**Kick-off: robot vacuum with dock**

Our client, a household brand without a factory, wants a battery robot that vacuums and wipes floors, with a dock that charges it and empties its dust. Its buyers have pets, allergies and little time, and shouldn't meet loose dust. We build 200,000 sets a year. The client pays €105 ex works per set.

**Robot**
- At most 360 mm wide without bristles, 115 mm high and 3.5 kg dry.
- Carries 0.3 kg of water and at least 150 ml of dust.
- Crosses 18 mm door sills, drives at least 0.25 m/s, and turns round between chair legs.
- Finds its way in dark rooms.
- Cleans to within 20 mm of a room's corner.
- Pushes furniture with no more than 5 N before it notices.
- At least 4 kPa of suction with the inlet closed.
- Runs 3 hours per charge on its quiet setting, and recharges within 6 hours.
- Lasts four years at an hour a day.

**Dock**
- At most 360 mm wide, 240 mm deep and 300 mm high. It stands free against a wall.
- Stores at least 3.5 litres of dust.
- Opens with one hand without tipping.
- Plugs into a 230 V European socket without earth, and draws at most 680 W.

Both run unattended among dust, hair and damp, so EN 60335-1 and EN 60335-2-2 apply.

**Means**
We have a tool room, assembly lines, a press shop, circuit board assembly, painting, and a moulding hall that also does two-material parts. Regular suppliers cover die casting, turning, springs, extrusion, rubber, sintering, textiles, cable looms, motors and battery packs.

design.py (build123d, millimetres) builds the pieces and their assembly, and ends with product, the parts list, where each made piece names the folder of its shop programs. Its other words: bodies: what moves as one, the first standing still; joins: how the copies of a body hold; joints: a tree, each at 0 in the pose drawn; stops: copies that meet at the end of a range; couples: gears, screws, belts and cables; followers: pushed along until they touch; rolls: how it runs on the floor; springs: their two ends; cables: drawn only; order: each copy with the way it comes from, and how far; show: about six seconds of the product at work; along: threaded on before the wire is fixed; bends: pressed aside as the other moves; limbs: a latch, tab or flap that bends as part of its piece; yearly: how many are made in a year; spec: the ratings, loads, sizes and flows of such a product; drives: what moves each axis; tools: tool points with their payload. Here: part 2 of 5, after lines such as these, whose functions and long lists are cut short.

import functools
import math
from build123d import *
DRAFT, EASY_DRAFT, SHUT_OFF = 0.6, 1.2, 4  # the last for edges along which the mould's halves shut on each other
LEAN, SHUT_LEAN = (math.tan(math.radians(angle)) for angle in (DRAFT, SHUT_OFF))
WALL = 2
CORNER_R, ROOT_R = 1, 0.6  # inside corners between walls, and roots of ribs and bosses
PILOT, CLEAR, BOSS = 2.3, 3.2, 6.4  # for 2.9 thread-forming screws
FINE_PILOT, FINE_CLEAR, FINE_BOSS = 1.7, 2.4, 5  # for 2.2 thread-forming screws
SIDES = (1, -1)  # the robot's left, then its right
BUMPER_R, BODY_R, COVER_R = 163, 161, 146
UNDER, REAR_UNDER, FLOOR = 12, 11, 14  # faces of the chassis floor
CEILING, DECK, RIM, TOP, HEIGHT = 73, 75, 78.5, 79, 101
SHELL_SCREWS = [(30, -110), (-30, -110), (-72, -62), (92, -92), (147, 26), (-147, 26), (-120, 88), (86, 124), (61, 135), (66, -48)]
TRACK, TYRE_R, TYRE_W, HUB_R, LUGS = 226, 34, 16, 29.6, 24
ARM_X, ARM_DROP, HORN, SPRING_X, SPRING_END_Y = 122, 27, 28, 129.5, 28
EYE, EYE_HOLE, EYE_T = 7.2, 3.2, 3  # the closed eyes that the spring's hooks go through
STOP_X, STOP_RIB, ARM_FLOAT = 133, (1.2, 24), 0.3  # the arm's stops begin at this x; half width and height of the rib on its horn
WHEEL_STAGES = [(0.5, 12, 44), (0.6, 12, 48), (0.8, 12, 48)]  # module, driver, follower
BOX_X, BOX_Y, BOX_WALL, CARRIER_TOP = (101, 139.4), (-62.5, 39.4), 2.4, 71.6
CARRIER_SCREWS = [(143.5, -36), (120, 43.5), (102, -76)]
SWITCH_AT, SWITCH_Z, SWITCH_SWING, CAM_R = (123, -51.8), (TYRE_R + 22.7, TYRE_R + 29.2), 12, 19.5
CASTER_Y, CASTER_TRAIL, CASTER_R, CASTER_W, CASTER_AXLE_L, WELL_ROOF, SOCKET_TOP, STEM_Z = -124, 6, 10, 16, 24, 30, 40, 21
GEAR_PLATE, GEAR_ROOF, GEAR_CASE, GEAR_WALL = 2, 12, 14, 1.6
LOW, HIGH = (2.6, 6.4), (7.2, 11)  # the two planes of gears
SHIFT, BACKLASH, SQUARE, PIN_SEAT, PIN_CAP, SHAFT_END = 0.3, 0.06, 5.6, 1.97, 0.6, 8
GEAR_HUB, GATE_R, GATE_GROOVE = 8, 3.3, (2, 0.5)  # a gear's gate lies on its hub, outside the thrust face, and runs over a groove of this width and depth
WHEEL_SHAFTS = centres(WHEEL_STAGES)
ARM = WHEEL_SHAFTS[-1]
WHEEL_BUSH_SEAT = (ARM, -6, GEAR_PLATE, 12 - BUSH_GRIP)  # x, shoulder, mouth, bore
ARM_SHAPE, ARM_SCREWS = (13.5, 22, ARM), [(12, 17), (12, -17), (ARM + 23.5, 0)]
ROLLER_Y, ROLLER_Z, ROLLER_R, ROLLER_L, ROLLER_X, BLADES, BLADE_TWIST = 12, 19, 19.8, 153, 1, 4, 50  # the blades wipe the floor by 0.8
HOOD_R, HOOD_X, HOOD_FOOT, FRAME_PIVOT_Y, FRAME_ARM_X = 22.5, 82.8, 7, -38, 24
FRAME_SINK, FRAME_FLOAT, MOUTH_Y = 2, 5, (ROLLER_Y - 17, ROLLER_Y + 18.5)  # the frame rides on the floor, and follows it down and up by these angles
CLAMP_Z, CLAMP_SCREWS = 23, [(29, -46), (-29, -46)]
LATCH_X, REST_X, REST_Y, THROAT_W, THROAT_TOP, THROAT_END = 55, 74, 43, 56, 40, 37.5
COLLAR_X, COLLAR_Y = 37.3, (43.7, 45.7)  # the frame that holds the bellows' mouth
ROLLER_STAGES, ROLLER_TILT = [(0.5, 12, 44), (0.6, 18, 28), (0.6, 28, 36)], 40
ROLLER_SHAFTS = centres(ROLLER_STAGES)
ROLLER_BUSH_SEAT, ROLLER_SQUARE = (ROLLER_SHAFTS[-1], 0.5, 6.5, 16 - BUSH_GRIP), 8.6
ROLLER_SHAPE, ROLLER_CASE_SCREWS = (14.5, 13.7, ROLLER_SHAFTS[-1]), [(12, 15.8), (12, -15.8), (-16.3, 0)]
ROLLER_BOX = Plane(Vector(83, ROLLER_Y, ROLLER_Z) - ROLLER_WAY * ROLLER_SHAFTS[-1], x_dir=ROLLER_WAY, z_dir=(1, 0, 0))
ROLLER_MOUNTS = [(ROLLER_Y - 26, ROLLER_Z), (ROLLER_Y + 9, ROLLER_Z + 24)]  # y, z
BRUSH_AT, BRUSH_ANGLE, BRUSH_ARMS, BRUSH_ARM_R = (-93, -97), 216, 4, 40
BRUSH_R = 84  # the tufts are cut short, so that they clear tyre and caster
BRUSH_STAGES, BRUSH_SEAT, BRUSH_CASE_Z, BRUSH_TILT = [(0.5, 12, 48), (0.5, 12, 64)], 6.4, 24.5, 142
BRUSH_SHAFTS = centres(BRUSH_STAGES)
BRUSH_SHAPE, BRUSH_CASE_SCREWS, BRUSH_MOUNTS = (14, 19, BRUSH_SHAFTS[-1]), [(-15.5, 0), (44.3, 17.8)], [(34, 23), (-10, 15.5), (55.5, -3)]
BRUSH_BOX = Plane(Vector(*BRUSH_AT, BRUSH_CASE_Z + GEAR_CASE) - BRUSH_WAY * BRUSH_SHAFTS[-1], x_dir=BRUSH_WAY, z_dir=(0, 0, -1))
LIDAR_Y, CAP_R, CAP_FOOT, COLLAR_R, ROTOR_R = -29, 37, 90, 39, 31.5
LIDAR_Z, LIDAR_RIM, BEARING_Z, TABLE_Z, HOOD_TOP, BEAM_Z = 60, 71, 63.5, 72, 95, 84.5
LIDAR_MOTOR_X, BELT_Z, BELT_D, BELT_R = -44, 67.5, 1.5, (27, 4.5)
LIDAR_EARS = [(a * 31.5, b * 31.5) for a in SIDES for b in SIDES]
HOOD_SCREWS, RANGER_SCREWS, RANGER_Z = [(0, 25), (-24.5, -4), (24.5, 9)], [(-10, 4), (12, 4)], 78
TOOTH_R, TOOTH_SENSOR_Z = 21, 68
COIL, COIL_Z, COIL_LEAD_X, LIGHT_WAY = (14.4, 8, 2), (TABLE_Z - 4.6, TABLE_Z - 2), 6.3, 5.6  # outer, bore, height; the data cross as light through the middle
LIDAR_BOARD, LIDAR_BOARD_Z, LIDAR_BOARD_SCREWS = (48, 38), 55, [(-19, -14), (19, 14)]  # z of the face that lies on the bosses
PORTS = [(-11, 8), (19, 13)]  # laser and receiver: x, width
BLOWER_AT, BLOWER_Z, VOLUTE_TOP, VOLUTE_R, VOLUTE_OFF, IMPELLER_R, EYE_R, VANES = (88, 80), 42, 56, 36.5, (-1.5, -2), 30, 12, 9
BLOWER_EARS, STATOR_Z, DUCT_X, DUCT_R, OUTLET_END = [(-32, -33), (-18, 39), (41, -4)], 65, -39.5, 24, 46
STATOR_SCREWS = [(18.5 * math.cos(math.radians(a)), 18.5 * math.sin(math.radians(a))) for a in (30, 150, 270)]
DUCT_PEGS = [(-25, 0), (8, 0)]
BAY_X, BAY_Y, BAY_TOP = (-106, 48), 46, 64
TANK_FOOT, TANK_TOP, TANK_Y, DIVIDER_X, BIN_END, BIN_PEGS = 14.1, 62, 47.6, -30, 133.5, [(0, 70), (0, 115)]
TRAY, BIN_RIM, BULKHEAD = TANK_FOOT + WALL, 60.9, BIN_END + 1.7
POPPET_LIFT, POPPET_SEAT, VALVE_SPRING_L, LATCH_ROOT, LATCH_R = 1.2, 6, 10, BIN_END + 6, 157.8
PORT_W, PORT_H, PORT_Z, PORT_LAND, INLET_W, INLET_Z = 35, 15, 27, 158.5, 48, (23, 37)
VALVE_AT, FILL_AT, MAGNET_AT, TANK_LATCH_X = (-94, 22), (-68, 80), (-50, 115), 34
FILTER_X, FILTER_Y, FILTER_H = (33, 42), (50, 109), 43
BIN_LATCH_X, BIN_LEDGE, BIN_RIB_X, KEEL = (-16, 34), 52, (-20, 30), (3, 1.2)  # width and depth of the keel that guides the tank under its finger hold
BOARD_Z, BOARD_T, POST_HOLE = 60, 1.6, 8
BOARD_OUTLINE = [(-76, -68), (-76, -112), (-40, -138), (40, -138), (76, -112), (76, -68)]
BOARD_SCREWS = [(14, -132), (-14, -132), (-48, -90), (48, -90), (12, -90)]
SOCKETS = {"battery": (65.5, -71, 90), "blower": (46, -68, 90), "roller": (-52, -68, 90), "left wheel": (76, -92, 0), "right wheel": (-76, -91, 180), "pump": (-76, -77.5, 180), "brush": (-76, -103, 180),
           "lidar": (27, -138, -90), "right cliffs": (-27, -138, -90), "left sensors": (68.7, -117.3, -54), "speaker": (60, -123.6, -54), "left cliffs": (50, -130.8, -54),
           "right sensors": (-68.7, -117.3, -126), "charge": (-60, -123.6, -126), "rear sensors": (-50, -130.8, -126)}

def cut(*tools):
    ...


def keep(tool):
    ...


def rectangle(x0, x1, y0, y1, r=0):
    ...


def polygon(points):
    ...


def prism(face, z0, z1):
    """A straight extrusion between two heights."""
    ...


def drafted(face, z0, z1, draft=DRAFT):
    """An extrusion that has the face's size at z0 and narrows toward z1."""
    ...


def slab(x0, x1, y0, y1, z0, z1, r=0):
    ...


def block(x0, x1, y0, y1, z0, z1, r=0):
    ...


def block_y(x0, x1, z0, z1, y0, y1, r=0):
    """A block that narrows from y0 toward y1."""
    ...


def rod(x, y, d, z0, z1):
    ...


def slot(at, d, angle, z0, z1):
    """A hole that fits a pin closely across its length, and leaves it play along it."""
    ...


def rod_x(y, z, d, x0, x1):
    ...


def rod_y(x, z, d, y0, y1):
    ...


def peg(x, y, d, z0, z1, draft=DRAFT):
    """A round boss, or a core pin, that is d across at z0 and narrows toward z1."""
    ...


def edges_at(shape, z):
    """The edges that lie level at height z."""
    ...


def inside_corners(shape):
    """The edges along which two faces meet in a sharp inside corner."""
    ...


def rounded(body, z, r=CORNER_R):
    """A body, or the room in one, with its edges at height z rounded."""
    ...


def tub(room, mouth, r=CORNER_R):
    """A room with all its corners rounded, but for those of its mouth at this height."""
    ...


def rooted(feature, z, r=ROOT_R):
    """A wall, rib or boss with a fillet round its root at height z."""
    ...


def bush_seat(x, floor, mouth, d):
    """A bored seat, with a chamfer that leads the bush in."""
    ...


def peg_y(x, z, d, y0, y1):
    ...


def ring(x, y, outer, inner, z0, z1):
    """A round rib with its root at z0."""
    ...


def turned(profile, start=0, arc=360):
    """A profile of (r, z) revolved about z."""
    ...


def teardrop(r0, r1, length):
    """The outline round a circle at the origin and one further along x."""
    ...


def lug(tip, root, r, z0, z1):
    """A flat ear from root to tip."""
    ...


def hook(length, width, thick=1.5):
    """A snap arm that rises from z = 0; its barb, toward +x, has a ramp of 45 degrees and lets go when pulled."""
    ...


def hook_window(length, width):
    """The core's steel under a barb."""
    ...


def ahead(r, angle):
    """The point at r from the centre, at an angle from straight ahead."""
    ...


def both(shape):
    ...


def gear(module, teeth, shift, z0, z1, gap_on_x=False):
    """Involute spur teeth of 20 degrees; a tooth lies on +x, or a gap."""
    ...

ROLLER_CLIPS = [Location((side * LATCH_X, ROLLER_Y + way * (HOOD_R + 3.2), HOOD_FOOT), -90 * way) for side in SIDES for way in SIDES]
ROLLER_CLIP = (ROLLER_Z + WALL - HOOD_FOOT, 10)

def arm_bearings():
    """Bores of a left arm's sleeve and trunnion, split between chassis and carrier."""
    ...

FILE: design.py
def make_main_board():
    with BuildPart() as board:
        add(prism(polygon(BOARD_OUTLINE), 0, BOARD_T))
        cut(*(rod(x, y, FINE_CLEAR, 0, BOARD_T) for x, y in BOARD_SCREWS), *(rod(x, y, POST_HOLE, 0, BOARD_T) for x, y in SHELL_SCREWS[:2]))
        x, y, _ = SOCKETS["battery"]
        cut(*(rod(x + side * 3.85, y - 5.45, 3, 0, BOARD_T) for side in SIDES))  # pegs of the Micro-Fit 3.0 battery socket
    return board.part


# ---- Gearboxes
def gate_groove(x, face, way):
    """Clears the vestige of a gear's gate; the land inside it takes the gear's thrust."""
    width, depth = GATE_GROOVE
    return ring(x, 0, 2 * GATE_R + width, 2 * GATE_R - width, face, face + way * depth)


def gear_plate(shape, screws, pins, mounts=()):
    """The flat half of a gearbox, which carries the motor."""
    with BuildPart() as plate:
        add([prism(teardrop(*shape), 0, GEAR_PLATE)] + [rod(x, y, FINE_BOSS + 0.4, 0, GEAR_PLATE) for x, y in screws] + [lug((x, y), (min(max(x, 0), shape[2]), 0), 3.2, 0, GEAR_PLATE) for x, y in mounts])
        cut(*(rod(x, y, FINE_CLEAR, 0, GEAR_PLATE) for x, y in [*screws, *mounts]), *(rod(x, 0, PIN_SEAT, 0, GEAR_PLATE) for x in pins), gate_groove(pins[0], GEAR_PLATE, -1))
    return plate.part


def motor_holes(boss, spread, screw):
    return [rod(0, 0, boss + 0.1, -1, GEAR_PLATE)] + [rod(0, side * spread, screw + 0.2, -1, GEAR_PLATE) for side in SIDES]


def gear_case(shape, screws, pins):
    """The cup that closes a gearbox and holds the far ends of its shafts; a pad closes the holes of a pair of pins."""
    r0, r1, length = shape
    with BuildPart() as case:
        add([drafted(teardrop(*shape), GEAR_PLATE, GEAR_CASE, EASY_DRAFT)] + [peg(x, y, FINE_BOSS, GEAR_PLATE, GEAR_PLATE + 8) for x, y in screws])
        cut(rounded(drafted(teardrop(r0 - GEAR_WALL, r1 - GEAR_WALL, length), GEAR_PLATE, GEAR_ROOF), GEAR_ROOF, GEAR_WALL / 2), *(peg(x, y, FINE_PILOT + 0.1, GEAR_PLATE, GEAR_PLATE + 6.5, EASY_DRAFT) for x, y in screws))
        # the last pin places the case; the lightly loaded one before it lies in a slot along the train, whose flanks take the teeth's push
        cut(*(slot((x, 0), 2.05, 0, GEAR_ROOF, GEAR_CASE) for x in pins[:-1]), rod(pins[-1], 0, 2.05, GEAR_ROOF, GEAR_CASE), rod(length, 0, 7.25, GEAR_ROOF, GEAR_CASE))
        if len(pins) > 1:
            cut(gate_groove(pins[1], GEAR_ROOF, 1))
            add(slab(pins[0] - 2.5, pins[1] + 2.5, -2.5, 2.5, GEAR_CASE, GEAR_CASE + PIN_CAP, 2))
    return case.part


def wheel_gear(stage, plane, recess, shift=-SHIFT, gap_on_x=True):
    """A stage's large gear, thinned to a web from its upper (1) or lower (-1) face."""
    module, _, teeth = stage
    face = plane[recess > 0]
    return gear(module, teeth, shift, *plane, gap_on_x) - (rod(0, 0, module * (teeth - 3) - 3.4, face, face - 2 * recess) - rod(0, 0, 9, face, face - 2 * recess))


def pinion(stage, shaft):
    """Is pressed on until its cap meets the shaft's end; the shaft's knurl bites into it."""
    r, mouth = shaft / 2 - 0.02, LOW[0] - 0.2
    with BuildPart() as part:
        add([gear(stage[0], stage[1], SHIFT, mouth, LOW[1] + 0.5), peg(0, 0, 4.6, LOW[1] + 0.5, SHAFT_END + 1.2)])
        cut(turned([(0, mouth), (r + 0.3, mouth), (r, mouth + 0.3), (r, SHAFT_END), (0, SHAFT_END)]))
    return part.part


def first_cluster(stages, shift=SHIFT):
    with BuildPart() as cluster:
        add([wheel_gear(stages[0], LOW, -1), gear(stages[1][0], stages[1][1], shift, LOW[1], GEAR_ROOF - 0.2), rod(0, 0, GEAR_HUB, GEAR_PLATE + 0.2, LOW[0])])
        cut(rod(0, 0, 2.08, 0, GEAR_CASE))
    return cluster.part


def square(z0, z1, size=SQUARE):
    return block(-size / 2, size / 2, -size / 2, size / 2, z0, z1, 0.5)


def make_wheel_pinion():
    return pinion(WHEEL_STAGES[0], 2)


def make_wheel_first_cluster():
    return first_cluster(WHEEL_STAGES)


def make_wheel_second_cluster():
    with BuildPart() as cluster:
        add([wheel_gear(WHEEL_STAGES[1], HIGH, 1), gear(*WHEEL_STAGES[2][:2], SHIFT, GEAR_PLATE + 0.2, HIGH[0]), rod(0, 0, GEAR_HUB, HIGH[1], GEAR_ROOF - 0.2)])
        cut(rod(0, 0, 2.08, 0, GEAR_CASE))
    return cluster.part


def make_wheel_output_gear():
    with BuildPart() as output:
        add([wheel_gear(WHEEL_STAGES[2], LOW, 1), rod(0, 0, 11, GEAR_PLATE + 0.2, LOW[0]), peg(0, 0, 8.8, LOW[1], GEAR_ROOF - 0.2, EASY_DRAFT), rod(0, 0, 7, GEAR_ROOF - 0.2, GEAR_CASE),
             peg(0, 0, 7.97, GEAR_PLATE + 0.2, -8.2), square(-8.2, -13)])
        cut(peg(0, 0, 4, GEAR_CASE, -2.5), peg(0, 0, PILOT + 0.1, -13, -4, 0.8))
    return output.part


def make_wheel_motor_plate():
    with BuildPart() as plate:
        add(gear_plate(ARM_SHAPE, ARM_SCREWS, WHEEL_SHAFTS[:2]))
        # the sleeve round the motor is the arm's inner journal, and its shoulder the inner thrust face
        shoulder = BOX_X[0] + BOX_WALL + ARM_FLOAT - ARM_X
        journal = turned([(0, GEAR_PLATE), (15.5, GEAR_PLATE), (15.5, 0), (15.1, shoulder), (13.88, shoulder), (13.82, -22), (12.55, -22), (12.24, 0), (0, 0)])
        add([journal.fillet(ROOT_R, inside_corners(journal) & edges_at(journal, 0)), rooted(peg(ARM, 0, 16, 0, -8), 0)])
        # the cam keeps the drop switch pressed until the last 4 degrees of the drop; one on each edge, for left and right
        polar = lambda r, a: (r * math.cos(math.radians(a)), r * math.sin(math.radians(a)))
        cam = turned([(13, 0), (CAM_R, 0), (CAM_R, GEAR_PLATE), (13, GEAR_PLATE)], 62, 46) + prism(polygon([polar(13, 108), polar(CAM_R, 108), polar(CAM_R - 2.5, 117), polar(13, 135)]), 0, GEAR_PLATE)
        add([cam, cam.mirror(Plane.XZ), rod(WHEEL_SHAFTS[1], 0, 4.4, -PIN_CAP, 0)])  # the cap, and the sleeve's wall, stop the gear pins
        cut(*motor_holes(6, 8.5, 2), rod(WHEEL_SHAFTS[0], 0, PIN_SEAT, 0, GEAR_PLATE), rod(ARM, 0, 8.4, -8, -6), bush_seat(*WHEEL_BUSH_SEAT))  # the bush lies between this shoulder and the gear
    return plate.part


def horn_outline(up):
    return Pos(0, up * HORN) * Rot(0, 0, -90 * up) * teardrop(EYE / 2, 6.4, HORN - 10)


def wheel_case(up):
    eye, (half, high) = SPRING_X - ARM_X, STOP_RIB
    with BuildPart() as case:
        add(gear_case(ARM_SHAPE, ARM_SCREWS, WHEEL_SHAFTS[:2]))
        # trunnion on the outer thrust face
        add([peg(0, 0, 7.1, GEAR_CASE, GEAR_CASE + 4), rod(0, 0, 11, GEAR_CASE, BOX_X[1] - BOX_WALL - ARM_FLOAT - ARM_X)])
        # the horn lies in the spring's plane; its rib meets the lower stop
        horn = prism(horn_outline(up), eye - EYE_T / 2, eye + EYE_T / 2) + block(-half, half, up * 11, up * high, eye, GEAR_CASE)
        add(horn - prism(teardrop(ARM_SHAPE[0] - 1, ARM_SHAPE[1] - 1, ARM), 0, GEAR_CASE))
        cut(peg(0, 0, 3, GEAR_CASE + 4, GEAR_CASE), rod(0, up * HORN, EYE_HOLE, 0, GEAR_CASE))
    return case.part


def make_left_wheel_case():
    return wheel_case(1)


def make_right_wheel_case():
    return wheel_case(-1)


def carrier_body():
    """Its open front end leans."""
    return block(*BOX_X, *BOX_Y, TYRE_R, CARRIER_TOP) & drafted(rectangle(0, 200, BOX_Y[0], 100), TYRE_R, CARRIER_TOP, SHUT_OFF)


def carrier_tail():
    """The inner wall runs on over the motor's sleeve."""
    return block(BOX_X[0], BOX_X[0] + BOX_WALL, -73, BOX_Y[0] + 2, TYRE_R, TYRE_R + 18)


def switch_wedge():
    """The drop switch's snap arms narrow toward their barbs, and so does the steel between them."""
    x, y = SWITCH_AT
    return drafted(rectangle(x - 1.85, x + 1.85, y - 10, y + 10), CARRIER_TOP, SWITCH_Z[0] - 1, SHUT_OFF)


def switch_window():
    x, y = SWITCH_AT
    return switch_wedge() & slab(x - 3, x + 3, y - 6.6, y + 6.6, SWITCH_Z[0], CARRIER_TOP)


def spring_window():
    """The spring is hooked in through the roof, with the arm dropped."""
    return drafted(rectangle(SPRING_X - 2.9, SPRING_X + 2.9, -ARM + 3, BOX_Y[1] - BOX_WALL), TYRE_R + HORN + EYE_T / 2, CARRIER_TOP, -SHUT_OFF)


def make_left_wheel_carrier():
    roof, low = CARRIER_TOP - WALL, SWITCH_Z[0]
    x, y = SWITCH_AT
    stop_y, spring_z = -ARM + STOP_RIB[0] * math.cos(math.radians(ARM_DROP)) + STOP_RIB[1] * math.sin(math.radians(ARM_DROP)), TYRE_R + HORN
    with BuildPart() as carrier:
        add([carrier_body(), carrier_tail()])
        cut(tub(block(BOX_X[0] + BOX_WALL, BOX_X[1] - BOX_WALL, -90, BOX_Y[1] - BOX_WALL, TYRE_R, roof), TYRE_R) & block(BOX_X[0] + 1, 150, -80, 50, TYRE_R, roof) - block(90, BOX_X[0] + BOX_WALL + 0.3, -90, BOX_Y[0] - 0.2, TYRE_R, roof))
        add([lug(tip, root, 3.2, TYRE_R, TYRE_R + BOX_WALL) for tip, root in zip(CARRIER_SCREWS, ((141.5, -36), (120, 41), (102, -75)))])
        # under the roof: the arm's upper and lower stops; on the rear wall, the spring's eye
        add([block(STOP_X, BOX_X[1] - 1.5, -1.5, 1.5, roof, TYRE_R + ARM_SHAPE[1] - 0.15), block(STOP_X, BOX_X[1] - 1.5, stop_y - 0.15, stop_y + 2.5, roof, TYRE_R + 18.5)])
        add(slab(SPRING_X - 2.8, SPRING_X + 2.8, SPRING_END_Y + 0.4, BOX_Y[1] - 1.5, spring_z - EYE_T / 2, spring_z + EYE_T / 2) - rod(SPRING_X, SPRING_END_Y + 0.4 + EYE / 2, EYE_HOLE, TYRE_R, roof))
        # the drop switch lies against two rails, and two snap arms hold it there
        snap_arm = polygon([(6.6, roof), (8.1, roof), (7.8, low - 0.9), (6.5, low - 0.9), (5.9, low - 0.2), (5.9, low), (6.42, low)])
        add([block(x + way * 1.7, x + way * 3, y - 5, y + 5, roof, SWITCH_Z[1]) for way in SIDES])
        add([Pos(x, y) * Rot(0, 0, turn) * (Plane.YZ * prism(snap_arm, -2, 2)) & switch_wedge() for turn in (0, 180)])
        cut(switch_window() & slab(*BOX_X, *BOX_Y, roof, CARRIER_TOP), spring_window(), *arm_bearings(), *(rod(x, y, CLEAR, TYRE_R, TYRE_R + 4) for x, y in CARRIER_SCREWS))
    return carrier.part


def make_right_wheel_carrier():
    with BuildPart() as carrier:
        add(mirror(make_left_wheel_carrier(), about=Plane.YZ, mode=Mode.PRIVATE))
    return carrier.part


def hub_body():
    return peg(0, 0, 2 * HUB_R, -TYRE_W / 2, TYRE_W / 2, EASY_DRAFT)


def make_wheel_hub():
    with BuildPart() as hub:
        add(hub_body())
        cut(peg(0, 0, 2 * HUB_R - 4, TYRE_W / 2, -4, EASY_DRAFT), rod(0, 0, 2 * HUB_R - 4, -TYRE_W / 2, -6))
        # square socket, labyrinth lip and ribs
        add([peg(0, 0, 11, -4, 0.7), ring(0, 0, 20.4, 17.4, -4, 4)])
        fillet(inside_corners(hub), ROOT_R)
        add([Rot(0, 0, a) * slab(9.5, HUB_R - 1, -0.6, 0.6, -4, -1.5) for a in range(0, 360, 60)])
        cut(square(0.8, -4, SQUARE + 0.06), rod(0, 0, CLEAR, -6, -4))
    return hub.part


def make_tyre():
    with BuildPart() as tyre:
        add([peg(0, 0, 2 * TYRE_R, 0, way * TYRE_W / 2) for way in SIDES])
        cut(hub_body(), *(Rot(0, 0, (k + (way > 0) / 2) * 360 / LUGS) * block(TYRE_R - 1.8, TYRE_R + 2, -1.7, 1.7, way * TYRE_W / 2, 0) for way in SIDES for k in range(LUGS)))
    return tyre.part


def make_caster_fork():
    bowl = turned([(0, 3.1), (10, 3.1), (19.4, 10.7), (19.7, 27), (0, 27)])  # a cone, which rides up a sill
    mid_wall = turned([(0, 4), (9.7, 4), (18.5, 11.1), (18.9, 26), (0, 26)])
    with BuildPart() as fork:
        add(bowl)
        cut(turned([(0, 4.9), (9.4, 4.9), (17.6, 11.5), (17.9, 27), (0, 27)]))
        # the wheel's hood, the axle's pads and the stem's socket
        add([block(-10.4, 10.4, -CASTER_TRAIL - 12.7, 12.7 - CASTER_TRAIL, 3, 23, 5) & mid_wall, block(-18, 18, -CASTER_TRAIL - 3.3, 3.3 - CASTER_TRAIL, 3, 13.5) & mid_wall, peg(0, 0, 8.6, 22, WELL_ROOF)])
        cut(block(-8.6, 8.6, -CASTER_TRAIL - 10.9, 10.9 - CASTER_TRAIL, 3, 21, 3.5), rod_x(-CASTER_TRAIL, CASTER_R, 3.2, -22, 22), rod(0, 0, 6.3, STEM_Z - 0.5, STEM_Z + 1))
        cut(rod(0, 0, 3.94, STEM_Z, WELL_ROOF))
    return fork.part


def make_caster_wheel():
    with BuildPart() as wheel:
        with BuildSketch(Plane.XZ):
            with BuildLine():
                half = [(1.48, CASTER_W / 2), (7.2, CASTER_W / 2), (CASTER_R - 0.2, 3)]  # crowned, so that it swivels lightly
                Polyline(*half, (CASTER_R, 0), *((r, -z) for r, z in half[::-1]), close=True)
            make_face()
        revolve(axis=Axis.Z)
        cut(*(turned([(3.1, way * CASTER_W / 2), (5.8, way * CASTER_W / 2), (5.6, way), (3.3, way)]) for way in SIDES))
    return wheel.part


STEM = [(0, 0), (3, 0), (3, 1), (2, 1), (2, 22), (1.7, 22.5), (0, 22.5)]  # its head carries the fork


def make_caster_stem():
    with BuildPart() as stem:
        add(turned(STEM))
    return stem.part


# ---- Roller module
def hood(r, x):
    """Half a drum over the roller."""
    return rod_x(ROLLER_Y, ROLLER_Z, 2 * r, -x - 1, x + 1) & block(-x, x, -30, 60, ROLLER_Z, ROLLER_Z + 30)


def hood_room():
    r, x, flare = HOOD_R - WALL, HOOD_X - 2.2, LEAN * ROLLER_Z
    return tub(hood(r, x) + block(-x - flare, x + flare, ROLLER_Y - r - flare, ROLLER_Y + r + flare, 0, ROLLER_Z), 0)


def cap_outline(grow):
    """The end cap's body, seen along the roller from its axis."""
    return teardrop(6 + grow, 6 + grow, 20) & rectangle(-10, ROLLER_Z - HOOD_FOOT + 10 * grow, -10, 10)


def frame_holes():
    return [rod_x(y, z, FINE_PILOT, HOOD_X - 6, HOOD_X + 10) for y, z in ROLLER_MOUNTS] + [rod_x(ROLLER_Y, ROLLER_Z, 16.3, HOOD_X - 3, HOOD_X + 10)]


CAP_PLACE = Location(Plane((-80.3, ROLLER_Y, ROLLER_Z), x_dir=(0, 0, -1), z_dir=(-1, 0, 0)))


def make_roller_frame():
    front, back, z = ROLLER_Y - HOOD_R, ROLLER_Y + HOOD_R, ROLLER_Z
    with BuildPart() as frame:
        add([hood(HOOD_R, HOOD_X), block(-HOOD_X, HOOD_X, front, back, z, HOOD_FOOT), block(-THROAT_W / 2, THROAT_W / 2, ROLLER_Y, THROAT_END, z, THROAT_TOP)])
        # arms with trunnions, ledges for the cover's latches, rests, bosses for the gearbox
        for feature in (slab(FRAME_ARM_X - 1.8, FRAME_ARM_X + 1.8, FRAME_PIVOT_Y - 2, front + 1.5, z - 2.5, z + 2.5), rod_x(FRAME_PIVOT_Y, z, 5, FRAME_ARM_X - 1.8, FRAME_ARM_X + 6),
                        slab(LATCH_X - 6, LATCH_X + 6, front - 3, back + 3, z, z + WALL), slab(REST_X - 3, REST_X + 3, back - 1, REST_Y, z, z + WALL)):
            add(both(feature))
        (y0, z0), (y1, z1) = ROLLER_MOUNTS
        add([slab(HOOD_X - 8, ROLLER_BOX.origin.X, y0 - 2.2, front + 1, z0 - 2.2, z0 + 2.2), block(HOOD_X - 8, ROLLER_BOX.origin.X + 0.05, y1 - 2.3, y1 + 2.3, z1 - 6, z1 + 2.2)])
        cut(hood_room())
        cut(block_y(WALL - THROAT_W / 2, THROAT_W / 2 - WALL, z + WALL, THROAT_TOP - WALL, THROAT_END, ROLLER_Y + 4), *frame_holes(), CAP_PLACE * prism(cap_outline(0.1), -1, 5))
    return frame.part

def make_roller_cover():
    front, back = ROLLER_Y - HOOD_R - 4.8, ROLLER_Y + HOOD_R + 4.8
    with BuildPart() as cover:
        add(slab(-HOOD_X - 2, HOOD_X, front, back, HOOD_FOOT - WALL, HOOD_FOOT, 2))
        chamfer(cover.faces().sort_by(Axis.Z)[0].edges(), 1)
        add([place * hook(*ROLLER_CLIP) for place in ROLLER_CLIPS])
        # two skids carry the frame on the floor; two posts, which would meet the frame's rests, keep the cover from going on reversed
        skid = Plane.YZ * prism(polygon([(front + 2, HOOD_FOOT - WALL), (ROLLER_Y - 6, 0), (ROLLER_Y + 6, 0), (back - 2, HOOD_FOOT - WALL)]), 70, 90)
        add(both(skid & block(78.8, 81.2, front, back, HOOD_FOOT - WALL, 0)) + both(block(REST_X - 5, REST_X, front + 2, front + 4.4, HOOD_FOOT, ROLLER_Z + 6)))
        cut(slab(-78, 78, *MOUTH_Y, 0, HOOD_FOOT), *(place * hook_window(0, ROLLER_CLIP[1]) for place in ROLLER_CLIPS))
    return cover.part


def make_scraper():
    with BuildPart() as scraper:
        add(slab(-77, 77, 0, HOOD_FOOT, 0, 1, 0.5))
    return scraper.part


def core_body():
    return peg(0, 0, 22, 0, ROLLER_L / 2) + peg(0, 0, 22, 0, -ROLLER_L / 2)


def make_roller_core():
    with BuildPart() as core:
        add(core_body())
        cut(*(peg(0, 0, 17, way * ROLLER_L / 2, 0) for way in SIDES))
        # two keys run along the bore
        add([key for way in SIDES for key in both(block(6.4, 10, -1.45, 1.45, 0, way * (ROLLER_L / 2 - 0.5)))])
    return core.part


def make_roller_blades():
    reach = ROLLER_L / 2 - 1
    blade = Solid.extrude_linear_with_rotation(rectangle(11.3, ROLLER_R, -0.7, 0.7), (0, 0, 0), (0, 0, reach), BLADE_TWIST)
    with BuildPart() as blades:
        add(rod(0, 0, 24.6, -reach - 0.5, reach + 0.5))
        add([Rot(0, 0, (k + 0.5) * 360 / BLADES - BLADE_TWIST / 2) * half for k in range(BLADES) for half in (blade, blade.mirror(Plane.XY))])
        cut(core_body())
    return blades.part


def roller_plug():
    """The flange lies on z = 0, the spigot goes down into the core and is slotted for its keys."""
    return rod(0, 0, 22, 0, 1.5).fuse(*ring(0, 0, 16.85, 13.6, 0, -8).cut(*both(block(6, 10, -0.85, 0.85, -8, 0))).solids())


def make_roller_socket():
    with BuildPart() as socket:
        add([roller_plug(), peg(0, 0, 14, 0, -6.5)])
        cut(square(1.5, -5, ROLLER_SQUARE + 0.5), sleeve(ROLLER_SQUARE, ROLLER_SQUARE, [(1.1, 0.2), (1.5, 0.6)]))
    return socket.part


def make_roller_stub():
    with BuildPart() as stub:
        add([roller_plug(), peg(0, 0, 5, 1.5, 9)])
        cut(rod(0, 0, 2, 0, 7))
    return stub.part


def make_roller_end_cap():
    with BuildPart() as cap:
        add([prism(cap_outline(0), 0, 2.8), rod(0, 0, 17, -WALL, 0), rod(0, 0, 9, 2.8, 4.8)])
        cut(rod(0, 0, 5.1, -WALL, 5), slab(6, 10, -4, 4, 1, 3))
    return cap.part


def washer(outer, inner, thickness):
    with BuildPart() as part:
        with BuildSketch():
            Circle(outer / 2)
            Circle(inner / 2, mode=Mode.SUBTRACT)
        extrude(amount=thickness)
    return part.part


def make_felt_washer():
    return washer(16, 5.1, 1)


ROLLER_EARS = [tuple(ROLLER_BOX.to_local_coords(Vector(0, y, z)))[:2] for y, z in ROLLER_MOUNTS]


def make_roller_motor_plate():
    with BuildPart() as plate:
        add([gear_plate(ROLLER_SHAPE, ROLLER_CASE_SCREWS, ROLLER_SHAFTS[:2], ROLLER_EARS), peg(ROLLER_SHAFTS[2], 0, 20.4, GEAR_PLATE, ROLLER_BUSH_SEAT[2]),
             peg(ROLLER_SHAFTS[2], 0, 16.1, 0, -1.6)])  # the pilot centres it in the frame, and is the bush's shoulder
        cut(*motor_holes(10, 8, 2.5), bush_seat(*ROLLER_BUSH_SEAT), rod(ROLLER_SHAFTS[2], 0, 12.4, -2, 1))
    return plate.part


def make_roller_gear_case():
    return gear_case(ROLLER_SHAPE, ROLLER_CASE_SCREWS, ROLLER_SHAFTS[:2])


def make_roller_pinion():
    return pinion(ROLLER_STAGES[0], 2.3)


def make_roller_cluster():
    return first_cluster(ROLLER_STAGES, 0)


def make_roller_idler():
    with BuildPart() as idler:
        add([gear(ROLLER_STAGES[1][0], ROLLER_STAGES[1][2], 0, *HIGH, True), rod(0, 0, GEAR_HUB, HIGH[1], GEAR_ROOF - 0.2), peg(0, 0, 4.3, HIGH[0], GEAR_PLATE + 0.2)])
        cut(rod(0, 0, 2.08, 0, GEAR_CASE))
    return idler.part


def make_roller_output_gear():
    module, _, teeth = ROLLER_STAGES[2]
    with BuildPart() as output:
        add([gear(module, teeth, 0, *HIGH), rod(0, 0, 14.6, 6.7, HIGH[0]), rod(0, 0, 8.8, HIGH[1], GEAR_ROOF - 0.2), rod(0, 0, 7, GEAR_ROOF - 0.2, GEAR_CASE),
             turned([(0, 6.7), (5.98, 6.7), (5.88, -2.8), (4.6, -4), (0, -4)])])  # the cone ends the roller's float
        # the square drives over 3.3, and then tapers, so that the roller can tip
        add(Rot(0, 0, ROLLER_TILT) * sleeve(ROLLER_SQUARE, ROLLER_SQUARE, [(-2.6, 0), (-7.6, -0.05), (-9.2, -0.5)]))
        cut(rod(0, 0, 17, HIGH[1], HIGH[1] - 1.6) - rod(0, 0, 9, HIGH[1], HIGH[1] - 1.6), peg(0, 0, 4, GEAR_CASE, 8), peg(0, 0, 5.6, -9.2, 6))
    return output.part


def make_pivot_clamp():
    with BuildPart() as clamp:
        add([slab(-33, 33, -50, FRAME_PIVOT_Y + 5, CLAMP_Z, CLAMP_Z + WALL, 2), *both(slab(FRAME_ARM_X + 2.3, FRAME_ARM_X + 6, FRAME_PIVOT_Y - 2.4, FRAME_PIVOT_Y + 2.4, ROLLER_Z + 2.6, CLAMP_Z))])
        cut(*(rod(x, y, CLEAR, CLAMP_Z, CLAMP_Z + WALL) for x, y in CLAMP_SCREWS))
    return clamp.part


def sleeve(width, height, rows):
    """A loft along z through rounded rectangles, each (z, how far it stands out)."""
    return Solid.make_loft([(Pos(0, 0, z) * rectangle(-width / 2 - g, width / 2 + g, -height / 2 - g, height / 2 + g, max(g, 0) + 0.4)).outer_wire() for z, g in rows], ruled=True)


THROAT = (THROAT_W, THROAT_TOP - ROLLER_Z)
# z rearward from the throat's end, and how far the wall stands out: cuff, one deep and thin fold that takes the float, neck, lip
BELLOWS_OUT = [(-2.8, 1), (0.2, 1), (0.9, 6.4), (4.6, 6.4), (5.3, 1.5), (8.2, 1.5), (8.4, 3), (10.85, 3)]  # the bin pushes the lip in by 0.4
BELLOWS_IN = [(-2.8, -0.4), (1, -0.4), (1.6, 5.7), (3.9, 5.7), (4.6, 0.2), (10.85, 0.2)]


def make_bellows():
    with BuildPart() as bellows:
        add(sleeve(*THROAT, BELLOWS_OUT))
        cut(sleeve(*THROAT, BELLOWS_IN))
    return bellows.part


def make_bellows_frame():
    """Stands in the chassis' rails, and keeps the bellows' mouth on the bin's inlet while the throat floats. Its z runs rearward, its y up."""
    middle, thick = (ROLLER_Z + THROAT_TOP) / 2, COLLAR_Y[1] - COLLAR_Y[0]
    with BuildPart() as frame:
        add(slab(-COLLAR_X, COLLAR_X, FLOOR - middle, BAY_TOP - middle, 0, thick, 1))
        cut(sleeve(*THROAT, [(0, 1.35), (thick, 1.35)]))
    return frame.part


# ---- Side brush
def make_brush_motor_plate():
    with BuildPart() as plate:
        add(gear_plate(BRUSH_SHAPE, BRUSH_CASE_SCREWS, BRUSH_SHAFTS[:1], BRUSH_MOUNTS))
        cut(*motor_holes(6, 8.5, 2), rod(BRUSH_SHAFTS[1], 0, 5.2, 0, GEAR_PLATE))
        add(slab(BRUSH_SHAFTS[0] - 2.2, BRUSH_SHAFTS[0] + 11, -2.2, 2.2, -PIN_CAP, 0, 2))  # the gear pin lies between this pad and the chassis
    return plate.part


def make_brush_gear_case():
    return gear_case(BRUSH_SHAPE, BRUSH_CASE_SCREWS, BRUSH_SHAFTS[:1])


def make_brush_pinion():
    return pinion(BRUSH_STAGES[0], 2)


def make_brush_cluster():
    return first_cluster(BRUSH_STAGES)


def make_brush_output_gear():
    end = BRUSH_BOX.origin.Z - BRUSH_SEAT
    with BuildPart() as output:
        add([wheel_gear(BRUSH_STAGES[1], HIGH, -1), peg(0, 0, 7, HIGH[0], GEAR_PLATE + 0.2), rod(0, 0, 5, 0, GEAR_PLATE + 0.2), rod(0, 0, 8.8, HIGH[1], GEAR_ROOF - 0.2),
             peg(0, 0, 7.02, GEAR_ROOF - 0.2, end - 3.2), square(end - 3.2, end, 4.8)])
        cut(peg(0, 0, 2.8, 0, end - 8.4), peg(0, 0, FINE_PILOT + 0.1, end, end - 6.8, EASY_DRAFT))
    return output.part


ARM_PATH = [(8, 8), (24, 8), (32, 6.8), (BRUSH_ARM_R, 3.8)]  # r, z of an arm's middle
TUFT_PATH = [(BRUSH_ARM_R - 4, 5.3), (BRUSH_ARM_R, 3.8), (51, 1.7), (67, 0.9), (BRUSH_R, 0.7)]


def make_side_brush():
    side = polygon([(r, z - 1.5) for r, z in ARM_PATH] + [(r, z + 1.5) for r, z in ARM_PATH[::-1]])
    with BuildPart() as brush:
        add(turned([(0, 4.6), (9, 4.6), (12, 6.5), (12, 9.5), (0, 9.5)]))
        add([Rot(0, 0, k * 360 / BRUSH_ARMS) * (Plane.XZ * prism(side, -2.3, 2.3) - make_bristle_tuft()) for k in range(BRUSH_ARMS)])
        cut(Rot(0, 0, BRUSH_TILT - BRUSH_ANGLE) * square(9.6, BRUSH_SEAT, 4.8), rod(0, 0, 7, 4, BRUSH_SEAT))
    return brush.part


def make_bristle_tuft():
    with BuildPart() as tuft:
        for (r, z), wide, high in zip(TUFT_PATH, (1.3, 1.3, 2, 3.4, 5.4), (0.7, 0.7, 0.7, 0.65, 0.6)):
            with BuildSketch(Plane.YZ.offset(r)):
                with Locations((0, z)):
                    Rectangle(2 * wide, 2 * high)
        loft(ruled=True)
    return tuft.part


# ---- Lidar, about its own axis
def cap_room():
    return turned([(0, 60), (35.1, 60), (34.6, HEIGHT - 3), (33.8, HEIGHT - 2.2), (0, HEIGHT - 2.2)])


def make_turret_cap():
    with BuildPart() as cap:
        add(turned([(0, HEIGHT), (33.6, HEIGHT), (33.8, HEIGHT - 0.3), (34.4, HEIGHT - 0.3), (34.6, HEIGHT), (35.6, HEIGHT), (CAP_R - 0.2, HEIGHT - 1.6), (CAP_R, CAP_FOOT + 0.5), (34, CAP_FOOT - 0.1), (0, CAP_FOOT - 0.1)]))
        # collar and flange
        add([turned([(0, LIDAR_RIM), (41, LIDAR_RIM), (41, CEILING), (COLLAR_R + 0.1, CEILING), (COLLAR_R, TOP), (36.5, TOP + 1.2), (0, TOP + 1.5)])] + [rod(x, y, 10, LIDAR_RIM, CEILING) for x, y in LIDAR_EARS])
        # one post in front, two behind
        posts = [(-2, 2, -40, -30), (-40, 40, 19.2, 24)]
        add([rod(0, 0, 2 * CAP_R - 0.8, TOP, CAP_FOOT + 1) & slab(*post, CEILING, HEIGHT) for post in posts])
        cut(cap_room(), *(rod(x, y, BOSS + 0.3, LIDAR_RIM, CEILING) for x, y in LIDAR_EARS))
        # a rib stiffens each post from inside
        ribs = turned([(32.7, CEILING), (35.5, CEILING), (35.5, HEIGHT - 1.5), (32.3, HEIGHT - 1.5)])
        add([ribs & block(*post, HEIGHT - 1.5, CEILING) for post in posts])
    return cap.part


def make_lidar_base():
    floor, tail = LIDAR_Z + WALL, Rot(0, 0, 180)
    with BuildPart() as base:
        add(tail * drafted(teardrop(CAP_R + 0.4, 14, -LIDAR_MOTOR_X), LIDAR_Z, LIDAR_RIM, EASY_DRAFT))
        cut(tail * rounded(drafted(teardrop(CAP_R - 1.4, 12.2, -LIDAR_MOTOR_X), LIDAR_RIM, floor, EASY_DRAFT), floor, ROOT_R))
        add([lug((x, y), (x * 0.7, y * 0.7), 4, LIDAR_Z, floor) for x, y in LIDAR_EARS])
        # bearing hub, and the ring of teeth that the rotor counts
        add([rooted(peg(0, 0, 23.1, floor, BEARING_Z, 3), floor), peg(0, 0, 19.95, BEARING_Z, BEARING_Z + 7)])
        tooth = [(TOOTH_R - 0.8, floor), (TOOTH_R + 0.8, floor), (TOOTH_R + 0.7, floor + 3.8), (TOOTH_R - 0.7, floor + 3.8)]
        add([turned(tooth, 24 * k, 7 if k == 0 else 12) for k in range(15)])
        cut(peg(0, 0, 16.2, BEARING_Z + 7, floor, EASY_DRAFT))
        # pedestal and pilot of the fixed coil, and bosses of the board
        add([peg(0, 0, 10, floor, COIL_Z[0], EASY_DRAFT), rod(0, 0, COIL[1] - 0.1, COIL_Z[0], COIL_Z[0] + 1.5)] + [peg(x, y, FINE_BOSS, LIDAR_Z, LIDAR_BOARD_Z, EASY_DRAFT) for x, y in LIDAR_BOARD_SCREWS])
        cut(*(peg(x, y, FINE_PILOT + 0.1, LIDAR_BOARD_Z, floor - 1, EASY_DRAFT) for x, y in LIDAR_BOARD_SCREWS), slab(COIL_LEAD_X - 1.1, COIL_LEAD_X + 1.1, -2.4, 2.4, LIDAR_Z, floor))
        cut(peg(0, 0, LIGHT_WAY + 0.4, LIDAR_Z, TABLE_Z, EASY_DRAFT), *(Pos(LIDAR_MOTOR_X, 0, LIDAR_Z) * hole for hole in motor_holes(6, 8.5, 2)), *(rod(x, y, CLEAR, LIDAR_Z, floor) for x, y in LIDAR_EARS),
            *(rod(*ahead(31.5, a), 3, LIDAR_Z, floor) for a in (0, 90, 180)))
    return base.part


def groove(r, outer):
    """The belt's groove in a rim of radius outer, from below to above."""
    floor = r - BELT_D / 2
    return [(outer, BELT_Z - 1.35), (floor, BELT_Z - 0.45), (floor, BELT_Z + 0.45), (outer, BELT_Z + 1.35)]


def make_lidar_turntable():
    deck, seat, pilot = TABLE_Z + WALL, BEARING_Z + 7, COIL[1] / 2 - 0.05  # the pilot centres the turning coil
    with BuildPart() as table:
        add(turned([(LIGHT_WAY / 2, TABLE_Z - 1.5), (pilot, TABLE_Z - 1.5), (pilot, TABLE_Z), (14, TABLE_Z), (14, seat), (16.03, seat), (16.1, BEARING_Z + 0.5), (17.8, BEARING_Z + 0.5), (17.9, TABLE_Z), (24.1, TABLE_Z), (24.2, 65), (27.9, 65), *groove(BELT_R[0], 28),
                    (28.1, TABLE_Z), (ROTOR_R, TABLE_Z), (ROTOR_R, deck), (LIGHT_WAY / 2 + 0.05, deck)]))
        add([peg(x, y, FINE_BOSS, deck, HOOD_TOP - WALL) for x, y in HOOD_SCREWS] + [peg(x, y, FINE_BOSS, deck, RANGER_Z) for x, y in RANGER_SCREWS])
        fillet(inside_corners(table) - edges_at(table, seat) - edges_at(table, TABLE_Z).filter_by(lambda edge: edge.radius < COIL[1]), ROOT_R)  # the seats of bearing and coil stay square
        cut(*(peg(x, y, FINE_PILOT + 0.1, HOOD_TOP - WALL, 86, EASY_DRAFT) for x, y in HOOD_SCREWS), *(peg(x, y, FINE_PILOT + 0.1, RANGER_Z, deck - 1, EASY_DRAFT) for x, y in RANGER_SCREWS))
        # seat of the light barrier that reads the base's teeth, with a way for its leads
        add(block(-2.2, 2.2, -24.6, -17.2, TABLE_Z, TOOTH_SENSOR_Z))
        cut(rod(0, -TOOTH_R, 2.6, TOOTH_SENSOR_Z, deck), rod(COIL_LEAD_X, 0, 2.2, TABLE_Z, deck))
    return table.part


def make_lidar_board():
    """Its parts lie on top, and it hangs upside down under the base."""
    with BuildPart() as board:
        add(slab(-LIDAR_BOARD[0] / 2, LIDAR_BOARD[0] / 2, -LIDAR_BOARD[1] / 2, LIDAR_BOARD[1] / 2, 0, BOARD_T))
        cut(*(rod(x, -y, FINE_CLEAR, 0, BOARD_T) for x, y in LIDAR_BOARD_SCREWS))
    return board.part


def rotor_room():
    return rounded(peg(0, 0, 2 * ROTOR_R - 3.2, TABLE_Z + WALL, HOOD_TOP - WALL, EASY_DRAFT), HOOD_TOP - WALL)


def make_lidar_hood():
    with BuildPart() as hood_:
        add(peg(0, 0, 2 * ROTOR_R, TABLE_Z + WALL, HOOD_TOP, EASY_DRAFT))
        cut(rotor_room(), *((peg_y(x, BEAM_Z, w + 0.6, -35, -10) if w < 9 else block_y(x - w / 2 - 0.3, x + w / 2 + 0.3, BEAM_Z - 4.2, BEAM_Z + 4.2, -35, -10, 3.2)) for x, w in PORTS), *(rod(x, y, FINE_CLEAR, HOOD_TOP - WALL, HOOD_TOP) for x, y in HOOD_SCREWS))
    return hood_.part


def make_lidar_pulley():
    with BuildPart() as pulley:
        add(turned([(0.98, 64), (2.6, 64), (2.6, 65.2), (5.4, 65.2), *groove(BELT_R[1], 5.4), (5.4, 69.8), (0.98, 69.8)]))
    return pulley.part


# ---- Blower, about its own axis
OUTLET_Y = (VOLUTE_OFF[1] - VOLUTE_R, -16.5)
GROMMET = [(2, -2), (4, -2), (4, 0), (3.08, 0), (3.08, WALL), (4, WALL), (4, WALL + 1.3), (2, WALL + 1.3)]


def duct_outline(inset):
    r = DUCT_R - inset
    with BuildSketch() as sketch:
        with BuildLine():
            nose = ThreePointArc((0, -r), (r, 0), (0, r))
            Polyline(nose @ 1, (DUCT_X + inset, r), (DUCT_X + inset, -r), nose @ 0)
        make_face()
    return sketch.face()


def scroll(z0, z1):
    return rod(*VOLUTE_OFF, 2 * VOLUTE_R, z0, z1) + slab(VOLUTE_OFF[0], OUTLET_END, OUTLET_Y[0] + 0.2, OUTLET_Y[1], z0, z1)


def make_volute():
    floor = BLOWER_Z + WALL
    with BuildPart() as volute:
        add([peg(*VOLUTE_OFF, 2 * VOLUTE_R, floor, VOLUTE_TOP), block(VOLUTE_OFF[0], OUTLET_END, OUTLET_Y[0] + 0.2, OUTLET_Y[1], floor, VOLUTE_TOP)])
        cut(rounded(peg(*VOLUTE_OFF, 2 * VOLUTE_R - 3.6, VOLUTE_TOP, floor), floor), rounded(block(VOLUTE_OFF[0], OUTLET_END + 5, OUTLET_Y[0] + 2, OUTLET_Y[1] - 1.8, VOLUTE_TOP, floor), floor))
        add([scroll(BLOWER_Z, floor), prism(duct_outline(0), BLOWER_Z, floor)] + [lug((x, y), (x / 2, y / 2), 5, BLOWER_Z, floor) for x, y in BLOWER_EARS])
        cut(rod(0, 0, 2 * EYE_R, BLOWER_Z, floor), *(rod(x, y, 6, BLOWER_Z, floor) for x, y in BLOWER_EARS))
    return volute.part


def make_volute_lid():
    with BuildPart() as lid:
        add([scroll(VOLUTE_TOP, VOLUTE_TOP + WALL), rooted(peg(0, 0, 33.6, VOLUTE_TOP, STATOR_Z), VOLUTE_TOP + WALL)] + [peg(x, y, FINE_BOSS, VOLUTE_TOP, STATOR_Z) for x, y in STATOR_SCREWS])
        add(ring(*VOLUTE_OFF, 2 * VOLUTE_R - 3.8, 2 * VOLUTE_R - 6, VOLUTE_TOP, VOLUTE_TOP - 1.2))  # locates it for welding
        cut(peg(0, 0, 30, VOLUTE_TOP, STATOR_Z), *(peg(x, y, FINE_PILOT + 0.1, STATOR_Z, VOLUTE_TOP + 2, 0.8) for x, y in STATOR_SCREWS))
    return lid.part


VANE_Z = (47, 53)


def make_impeller():
    with BuildPart() as impeller:
        add(turned([(1.485, VANE_Z[1] - 1.6), (1.52, 48.5), (3, 48.5), (4.6, VANE_Z[1]), (IMPELLER_R, VANE_Z[1]), (IMPELLER_R, VANE_Z[1] + 1.4), (1.485, VANE_Z[1] + 1.4)]))
        # vanes lean back from the turning sense
        with BuildSketch(mode=Mode.PRIVATE) as section:
            with BuildLine() as middle:
                ThreePointArc((EYE_R + 0.5, 0), (17.5, -11), (15, -25))
            trace(middle.line, line_width=1.4)
        vane = drafted(section.face(), VANE_Z[1], VANE_Z[0], EASY_DRAFT)
        vane = rooted(vane, VANE_Z[1]) & rod(0, 0, 2 * IMPELLER_R, *VANE_Z)
        add([Rot(0, 0, k * 360 / VANES) * vane for k in range(VANES)])
    return impeller.part


def make_impeller_shroud():
    with BuildPart() as shroud:
        add(turned([(EYE_R, 44.5), (EYE_R + 1.3, 44.5), (EYE_R + 1.5, 45.7), (IMPELLER_R + 0.8, 45.7), (IMPELLER_R + 0.8, VANE_Z[0]), (EYE_R, VANE_Z[0])]))
        add(ring(0, 0, 2 * IMPELLER_R + 1.6, 2 * IMPELLER_R - 0.6, VANE_Z[0], VANE_Z[0] + 0.8))  # centres it on the vanes for welding
    return shroud.part


def duct_room():
    room = drafted(duct_outline(WALL), BLOWER_Z - 2, FLOOR + WALL)
    return room.fillet(CORNER_R, edges_at(room, FLOOR + WALL) + room.faces().sort_by(Axis.X)[0].edges() - edges_at(room, BLOWER_Z - 2))


def make_blower_duct():
    with BuildPart() as duct:
        add(drafted(duct_outline(0), BLOWER_Z - 2, FLOOR))
        fillet(edges_at(duct, FLOOR), CORNER_R + WALL)
        cut(duct_room(), slab(DUCT_X - 1, DUCT_X + 4, -19, 19, 21, 36))
        add([rod(x, y, 7.4, FLOOR + 1, FLOOR + 4.4) for x, y in DUCT_PEGS])
        cut(*(rod(x, y, 4.2, FLOOR, FLOOR + 2.8) for x, y in DUCT_PEGS))
    return duct.part


def make_blower_seal():
    with BuildPart() as seal:
        add(prism(duct_outline(0) - duct_outline(4), 0, 3))  # the volute squeezes it to 2
    return seal.part


def make_filter_seal():
    with BuildPart() as seal:
        add(slab(-23, 23, -11, 11, 0, 2, 1) - slab(-19, 19, -7.5, 7.5, 0, 2, 1))  # the bin squeezes it to 1.4
    return seal.part


def make_grommet():
    with BuildPart() as grommet:
        add(turned(GROMMET))
    return grommet.part


def pad(length, width, thickness):
    with BuildPart() as part:
        with BuildSketch():
            RectangleRounded(length, width, 1)
        extrude(amount=thickness)
    return part.part


def make_silencer():
    return pad(20, 16, 6)  # lines the deck over the outlet


def make_battery_pad():
    return pad(20, 34, 1.5)  # squeezed to 1


def make_filter_sponge():
    return pad(FILTER_Y[1] - FILTER_Y[0], FILTER_H, 3)


# ---- Bin, tank and mop
def lean_in(z):
    """How far a wall of the bin or tank stands in at height z."""
    return LEAN * (TANK_TOP - z)


VALVE_Y = TANK_Y + lean_in(VALVE_AT[1])


def tank_body():
    return peg(0, 0, 2 * BODY_R - 0.4, TANK_TOP, TANK_FOOT) & block(*BAY_X, TANK_Y, 170, TANK_TOP, TANK_FOOT)


def fascia_room():
    return peg(0, 0, 2 * (BODY_R - WALL) - 0.4, TANK_TOP, TRAY)


def water_room():
    return tub(fascia_room() & block(BAY_X[0] + WALL, DIVIDER_X - 1.6, TANK_Y + WALL, 170, TANK_TOP, TRAY), TANK_TOP)


def emptying_room():
    return tub(fascia_room() & block(DIVIDER_X, 22, 120, PORT_LAND - 1.4, TANK_TOP, TRAY), TANK_TOP)


def make_water_tank():
    x, z = VALVE_AT
    seat = VALVE_Y + POPPET_SEAT + POPPET_LIFT + 1.2 + VALVE_SPRING_L
    with BuildPart() as tank:
        add(tank_body())
        # water on the right; on the left a tray for the bin, with the emptying chamber behind it
        cut(water_room(), rounded(block(DIVIDER_X, 60, 30, BULKHEAD + 1.6, TANK_TOP, TRAY), TRAY))
        cut(emptying_room(), tub(fascia_room() & block(23.6, BAY_X[1] - WALL, 120, 170, TANK_TOP, TRAY), TANK_TOP))
        # the bulkhead that the bin's door seal bears on
        add(block(DIVIDER_X - 1, 27, BULKHEAD, BULKHEAD + 2.5, TRAY, TANK_TOP))
        fillet(inside_corners(tank), ROOT_R)
        cut(block(-20.5, 20.5, 130, 140, TANK_TOP, TRAY))
        # the keel, cones that lead the bin in, the seat of the valve's spring
        add([block(TANK_LATCH_X - KEEL[0] / 2, TANK_LATCH_X + KEEL[0] / 2, TANK_Y + 2, 150, TANK_FOOT, TANK_FOOT - KEEL[1], 1.4)] + [peg(a, b, 6, TRAY, TRAY + 3, 28) for a, b in BIN_PEGS])
        add(block(x - 3.8, x + 3.8, seat - 2, seat + 2, TRAY, z + 3) - block(x - 2.3, x + 2.3, seat - 4, seat + 0.03, z + 3, z - 2.2))
        # the flat that the dock's seal bears on, emptying port, finger hold, the latch's notch, the valve's hole
        cut(block(-25.5, 25.5, PORT_LAND, 170, TANK_FOOT, 41))
        cut(Plane.XZ * slab(-PORT_W / 2, PORT_W / 2, PORT_Z - PORT_H / 2, PORT_Z + PORT_H / 2, -170, -150, 5), Plane.XZ * slab(TANK_LATCH_X - 8, TANK_LATCH_X + 9, 24, 40, -170, -146, 5),
            block(TANK_LATCH_X - 7, TANK_LATCH_X + 7, 148, 170, TANK_TOP, 48.8), rod_y(x, z, 7, 40, 51))
    return tank.part


def make_tank_lid():
    top, x, edge = TANK_TOP + WALL, TANK_LATCH_X, BULKHEAD + 0.15
    with BuildPart() as lid:
        add(rod(0, 0, 2 * BODY_R - 0.4, TANK_TOP, top))
        keep(prism(polygon([(BAY_X[0], TANK_Y), (DIVIDER_X, TANK_Y), (DIVIDER_X, edge), (BAY_X[1], edge), (BAY_X[1], 170), (BAY_X[0], 170)]), TANK_TOP, top))
        # the latch: a tongue whose barb catches behind the shell, and a ledge for the thumb, which the tank's notch stops
        cut(*(slab(x + way * 6, x + way * 7.2, LATCH_ROOT, 170, TANK_TOP, top) for way in SIDES), slab(x - 6, x + 6, LATCH_ROOT, 170, TANK_TOP, TANK_TOP + 0.5),
            slab(x - 6, x + 6, LATCH_ROOT, 170, TANK_TOP, top) - rod(0, 0, 2 * LATCH_R - 1, TANK_TOP, top))
        catch = [(154.6, top), (157.3, top + 1.8), (LATCH_R, top + 1.8), (LATCH_R + 0.1, 52), (160.5, 52), (160.5, 50.5), (156.3, 50.5), (156.2, top - 1), (154.6, top - 1)]
        add(turned(catch, 60, 30) & slab(x - 6, x + 6, 140, 170, 50, top + 2))
        # locating lip, the top of the bulkhead, filler neck with a nail notch, the magnet's pocket
        notch = (FILL_AT[0] + 11, FILL_AT[1])
        add([slab(BAY_X[0] + 2.2, DIVIDER_X - 1.8, TANK_Y + 2.2, TANK_Y + 3.4, TANK_TOP - 1.5, TANK_TOP, 0.55), block(-20.3, 20.3, edge, edge + 2, TANK_TOP, 43),
             rod(*FILL_AT, 24, TANK_TOP - 2, TANK_TOP), rod(*notch, 10, TANK_TOP - 1, TANK_TOP), rod(*MAGNET_AT, 9.6, TANK_TOP - 2.6, TANK_TOP)])
        cut(rod(*FILL_AT, 21, top - 1.2, top), rod(*MAGNET_AT, 6.15, top - 3, top))
        cut(rod(*notch, 5, top - 1.2, top))
        cut(rod(*FILL_AT, 16, TANK_TOP - 2, top))
    return lid.part


def make_fill_plug():
    with BuildPart() as plug:
        add(turned([(0.4, 0), (10.3, 0), (10.3, -1.2), (8.3, -1.2), (8.3, -4.1), (8.7, -4.5), (7.4, -5.8), (6.2, -5.8), (6.2, -1.6), (0.4, -1.6)]))  # with a bead, and a vent
    return plug.part


def make_tank_valve():
    """The soft seat: it seals in the tank's wall, round the elbow's spigot, and under the poppet."""
    with BuildPart() as valve:
        add(turned([(2.3, -0.9), (5, -0.9), (5, 0), (3.7, 0), (3.7, 2.1), (4.3, 2.1), (3, POPPET_SEAT), (1.85, POPPET_SEAT), (1.85, 0)]))
    return valve.part


def make_valve_poppet():
    """As the spigot holds it open; water passes between the blades that guide it."""
    face = POPPET_SEAT + POPPET_LIFT
    with BuildPart() as poppet:
        add([rod(0, 0, 6, face, face + 1.2), peg(0, 0, 3, face + 1.2, face + 0.2 + VALVE_SPRING_L), slab(-1.65, 1.65, -0.4, 0.4, 3, face), slab(-0.4, 0.4, -1.65, 1.65, 4.4, face)])
    return poppet.part


def bin_block(inset, z):
    return block(DIVIDER_X + 0.4 + inset, BAY_X[1] - 0.4 - inset, TANK_Y + inset, BIN_END - inset, TANK_TOP, z, 3.6 - inset)


def bin_room():
    return bin_block(1.8, TRAY + 1.8)


FLAP_STUDS = (-12, 12)
FLAP_Z = (INLET_Z[1] + 8.5, PORT_Z + PORT_H / 2 + 4.5)  # studs of the inlet flap and the emptying door


# The lid's four latches: x points out of the bin's front or rear wall, and z = 0 is the underside of the ledge
BIN_LATCHES = [Location((x, y, BIN_LEDGE), turn) for x in BIN_LATCH_X for y, turn in ((TANK_Y, -90), (BIN_END, 90))]
LEDGE_W, LOOP_W, LOOP_T = 6, 12, 1.1


def make_dust_bin():
    floor = TRAY + 1.8
    with BuildPart() as bin_:
        add(rounded(bin_block(0, TRAY), TRAY, 0.8))  # no more, so that bellows and door keep their lands
        cut(rounded(bin_room(), floor), bin_room() & slab(FILTER_X[0] - 5, FILTER_X[1] + 1, 40, FILTER_Y[1], floor, BIN_RIM), slab(-40, 60, 40, 140, BIN_RIM, TANK_TOP))  # the filter's seat stays square
        # rails that hold the filter stack off the wall
        add([block(FILTER_X[0] - 5.3, FILTER_X[0] - 3, y0, y1, floor, BIN_RIM) for y0, y1 in ((TANK_Y + 1.2, FILTER_Y[0] + 3), (FILTER_Y[1] - 3, FILTER_Y[1] + 1.8))]
            + [block(FILTER_X[1], BAY_X[1] - 1.2, y0, y1, floor, BIN_RIM) for y0, y1 in ((TANK_Y + 1.2, FILTER_Y[0] + 1.5), (FILTER_Y[1] - 2, FILTER_Y[1] + 1.8))]
            + [block(FILTER_X[0] - 5.3, BAY_X[1] - 1.2, FILTER_Y[1], FILTER_Y[1] + 2.2, floor, BIN_RIM)] + [peg(x, y, 9.4, TRAY + 1, TRAY + 4.8, 28) for x, y in BIN_PEGS])
        cut(slab(-INLET_W / 2, INLET_W / 2, 40, 52, *INLET_Z), slab(-PORT_W / 2, PORT_W / 2, BIN_END - 4, 140, PORT_Z - PORT_H / 2, PORT_Z + PORT_H / 2), slab(44, 50, BLOWER_AT[1] - 19, BLOWER_AT[1] + 19, 21, 36),
            *(rod_y(x, FLAP_Z[0], 2.9, 40, 52) for x in FLAP_STUDS), *(rod_y(x, FLAP_Z[1], 2.9, BIN_END - 4, 140) for x in FLAP_STUDS), *(peg(x, y, 6.1, TRAY, TRAY + 3.2, 28) for x, y in BIN_PEGS))
        # square ledges, with a ramp on top
        add([place * (Plane.XZ * prism(polygon([(-0.5, 0), (0.8, 0), (0.8, 0.8), (-0.5, 3.8)]), -LEDGE_W / 2, LEDGE_W / 2)) for place in BIN_LATCHES])
    return bin_.part


def bin_outline(more):
    return rectangle(DIVIDER_X + 0.4, BAY_X[1] - 0.4, TANK_Y - more, BIN_END + more, 3.6)


def loop_window(x1):
    return slab(-0.5, x1, -LEDGE_W / 2 - 0.2, LEDGE_W / 2 + 0.2, 0, 6)


def make_bin_lid():
    top, high = TANK_TOP + WALL, TANK_TOP - BIN_LEDGE
    # a loop holds square under its ledge until a nail, under the bevel of its bar, lifts it off
    side = polygon([(0.05, high), (0.15 + LOOP_T, high), (LOOP_T + 0.02, -3), (0.8, -3), (0.18, -1.6)])
    loop = (Plane.XZ * prism(side, -LOOP_W, LOOP_W) & block(-2, 3, -LOOP_W / 2, LOOP_W / 2, high, -3)) - loop_window(3)
    with BuildPart() as lid:
        add([prism(bin_outline(0.15 + LOOP_T), TANK_TOP, top)] + [place * loop for place in BIN_LATCHES])
        # two hollows, between which finger and thumb lift the bin
        add([rooted(rounded(block(-12.6, 12.6, y - 8.6, y + 8.6, TANK_TOP, top - 9.6, 4), top - 9.6, CORNER_R + 1.6), TANK_TOP, CORNER_R) for y in (80, 101)])
        cut(*(rounded(block(-11, 11, y - 7, y + 7, top, top - 8, 2.4), top - 8) for y in (80, 101)))
    return lid.part


def make_bin_seal():
    """Lies on the rim and over the filter and its rails; the lid squeezes it to 1.1."""
    with BuildPart() as seal:
        add(prism(bin_outline(0), 0, 1.5))
        cut(slab(DIVIDER_X + 4, FILTER_X[0] - 6, TANK_Y + 3.6, BIN_END - 3.6, 0, 1.5, 2))
    return seal.part
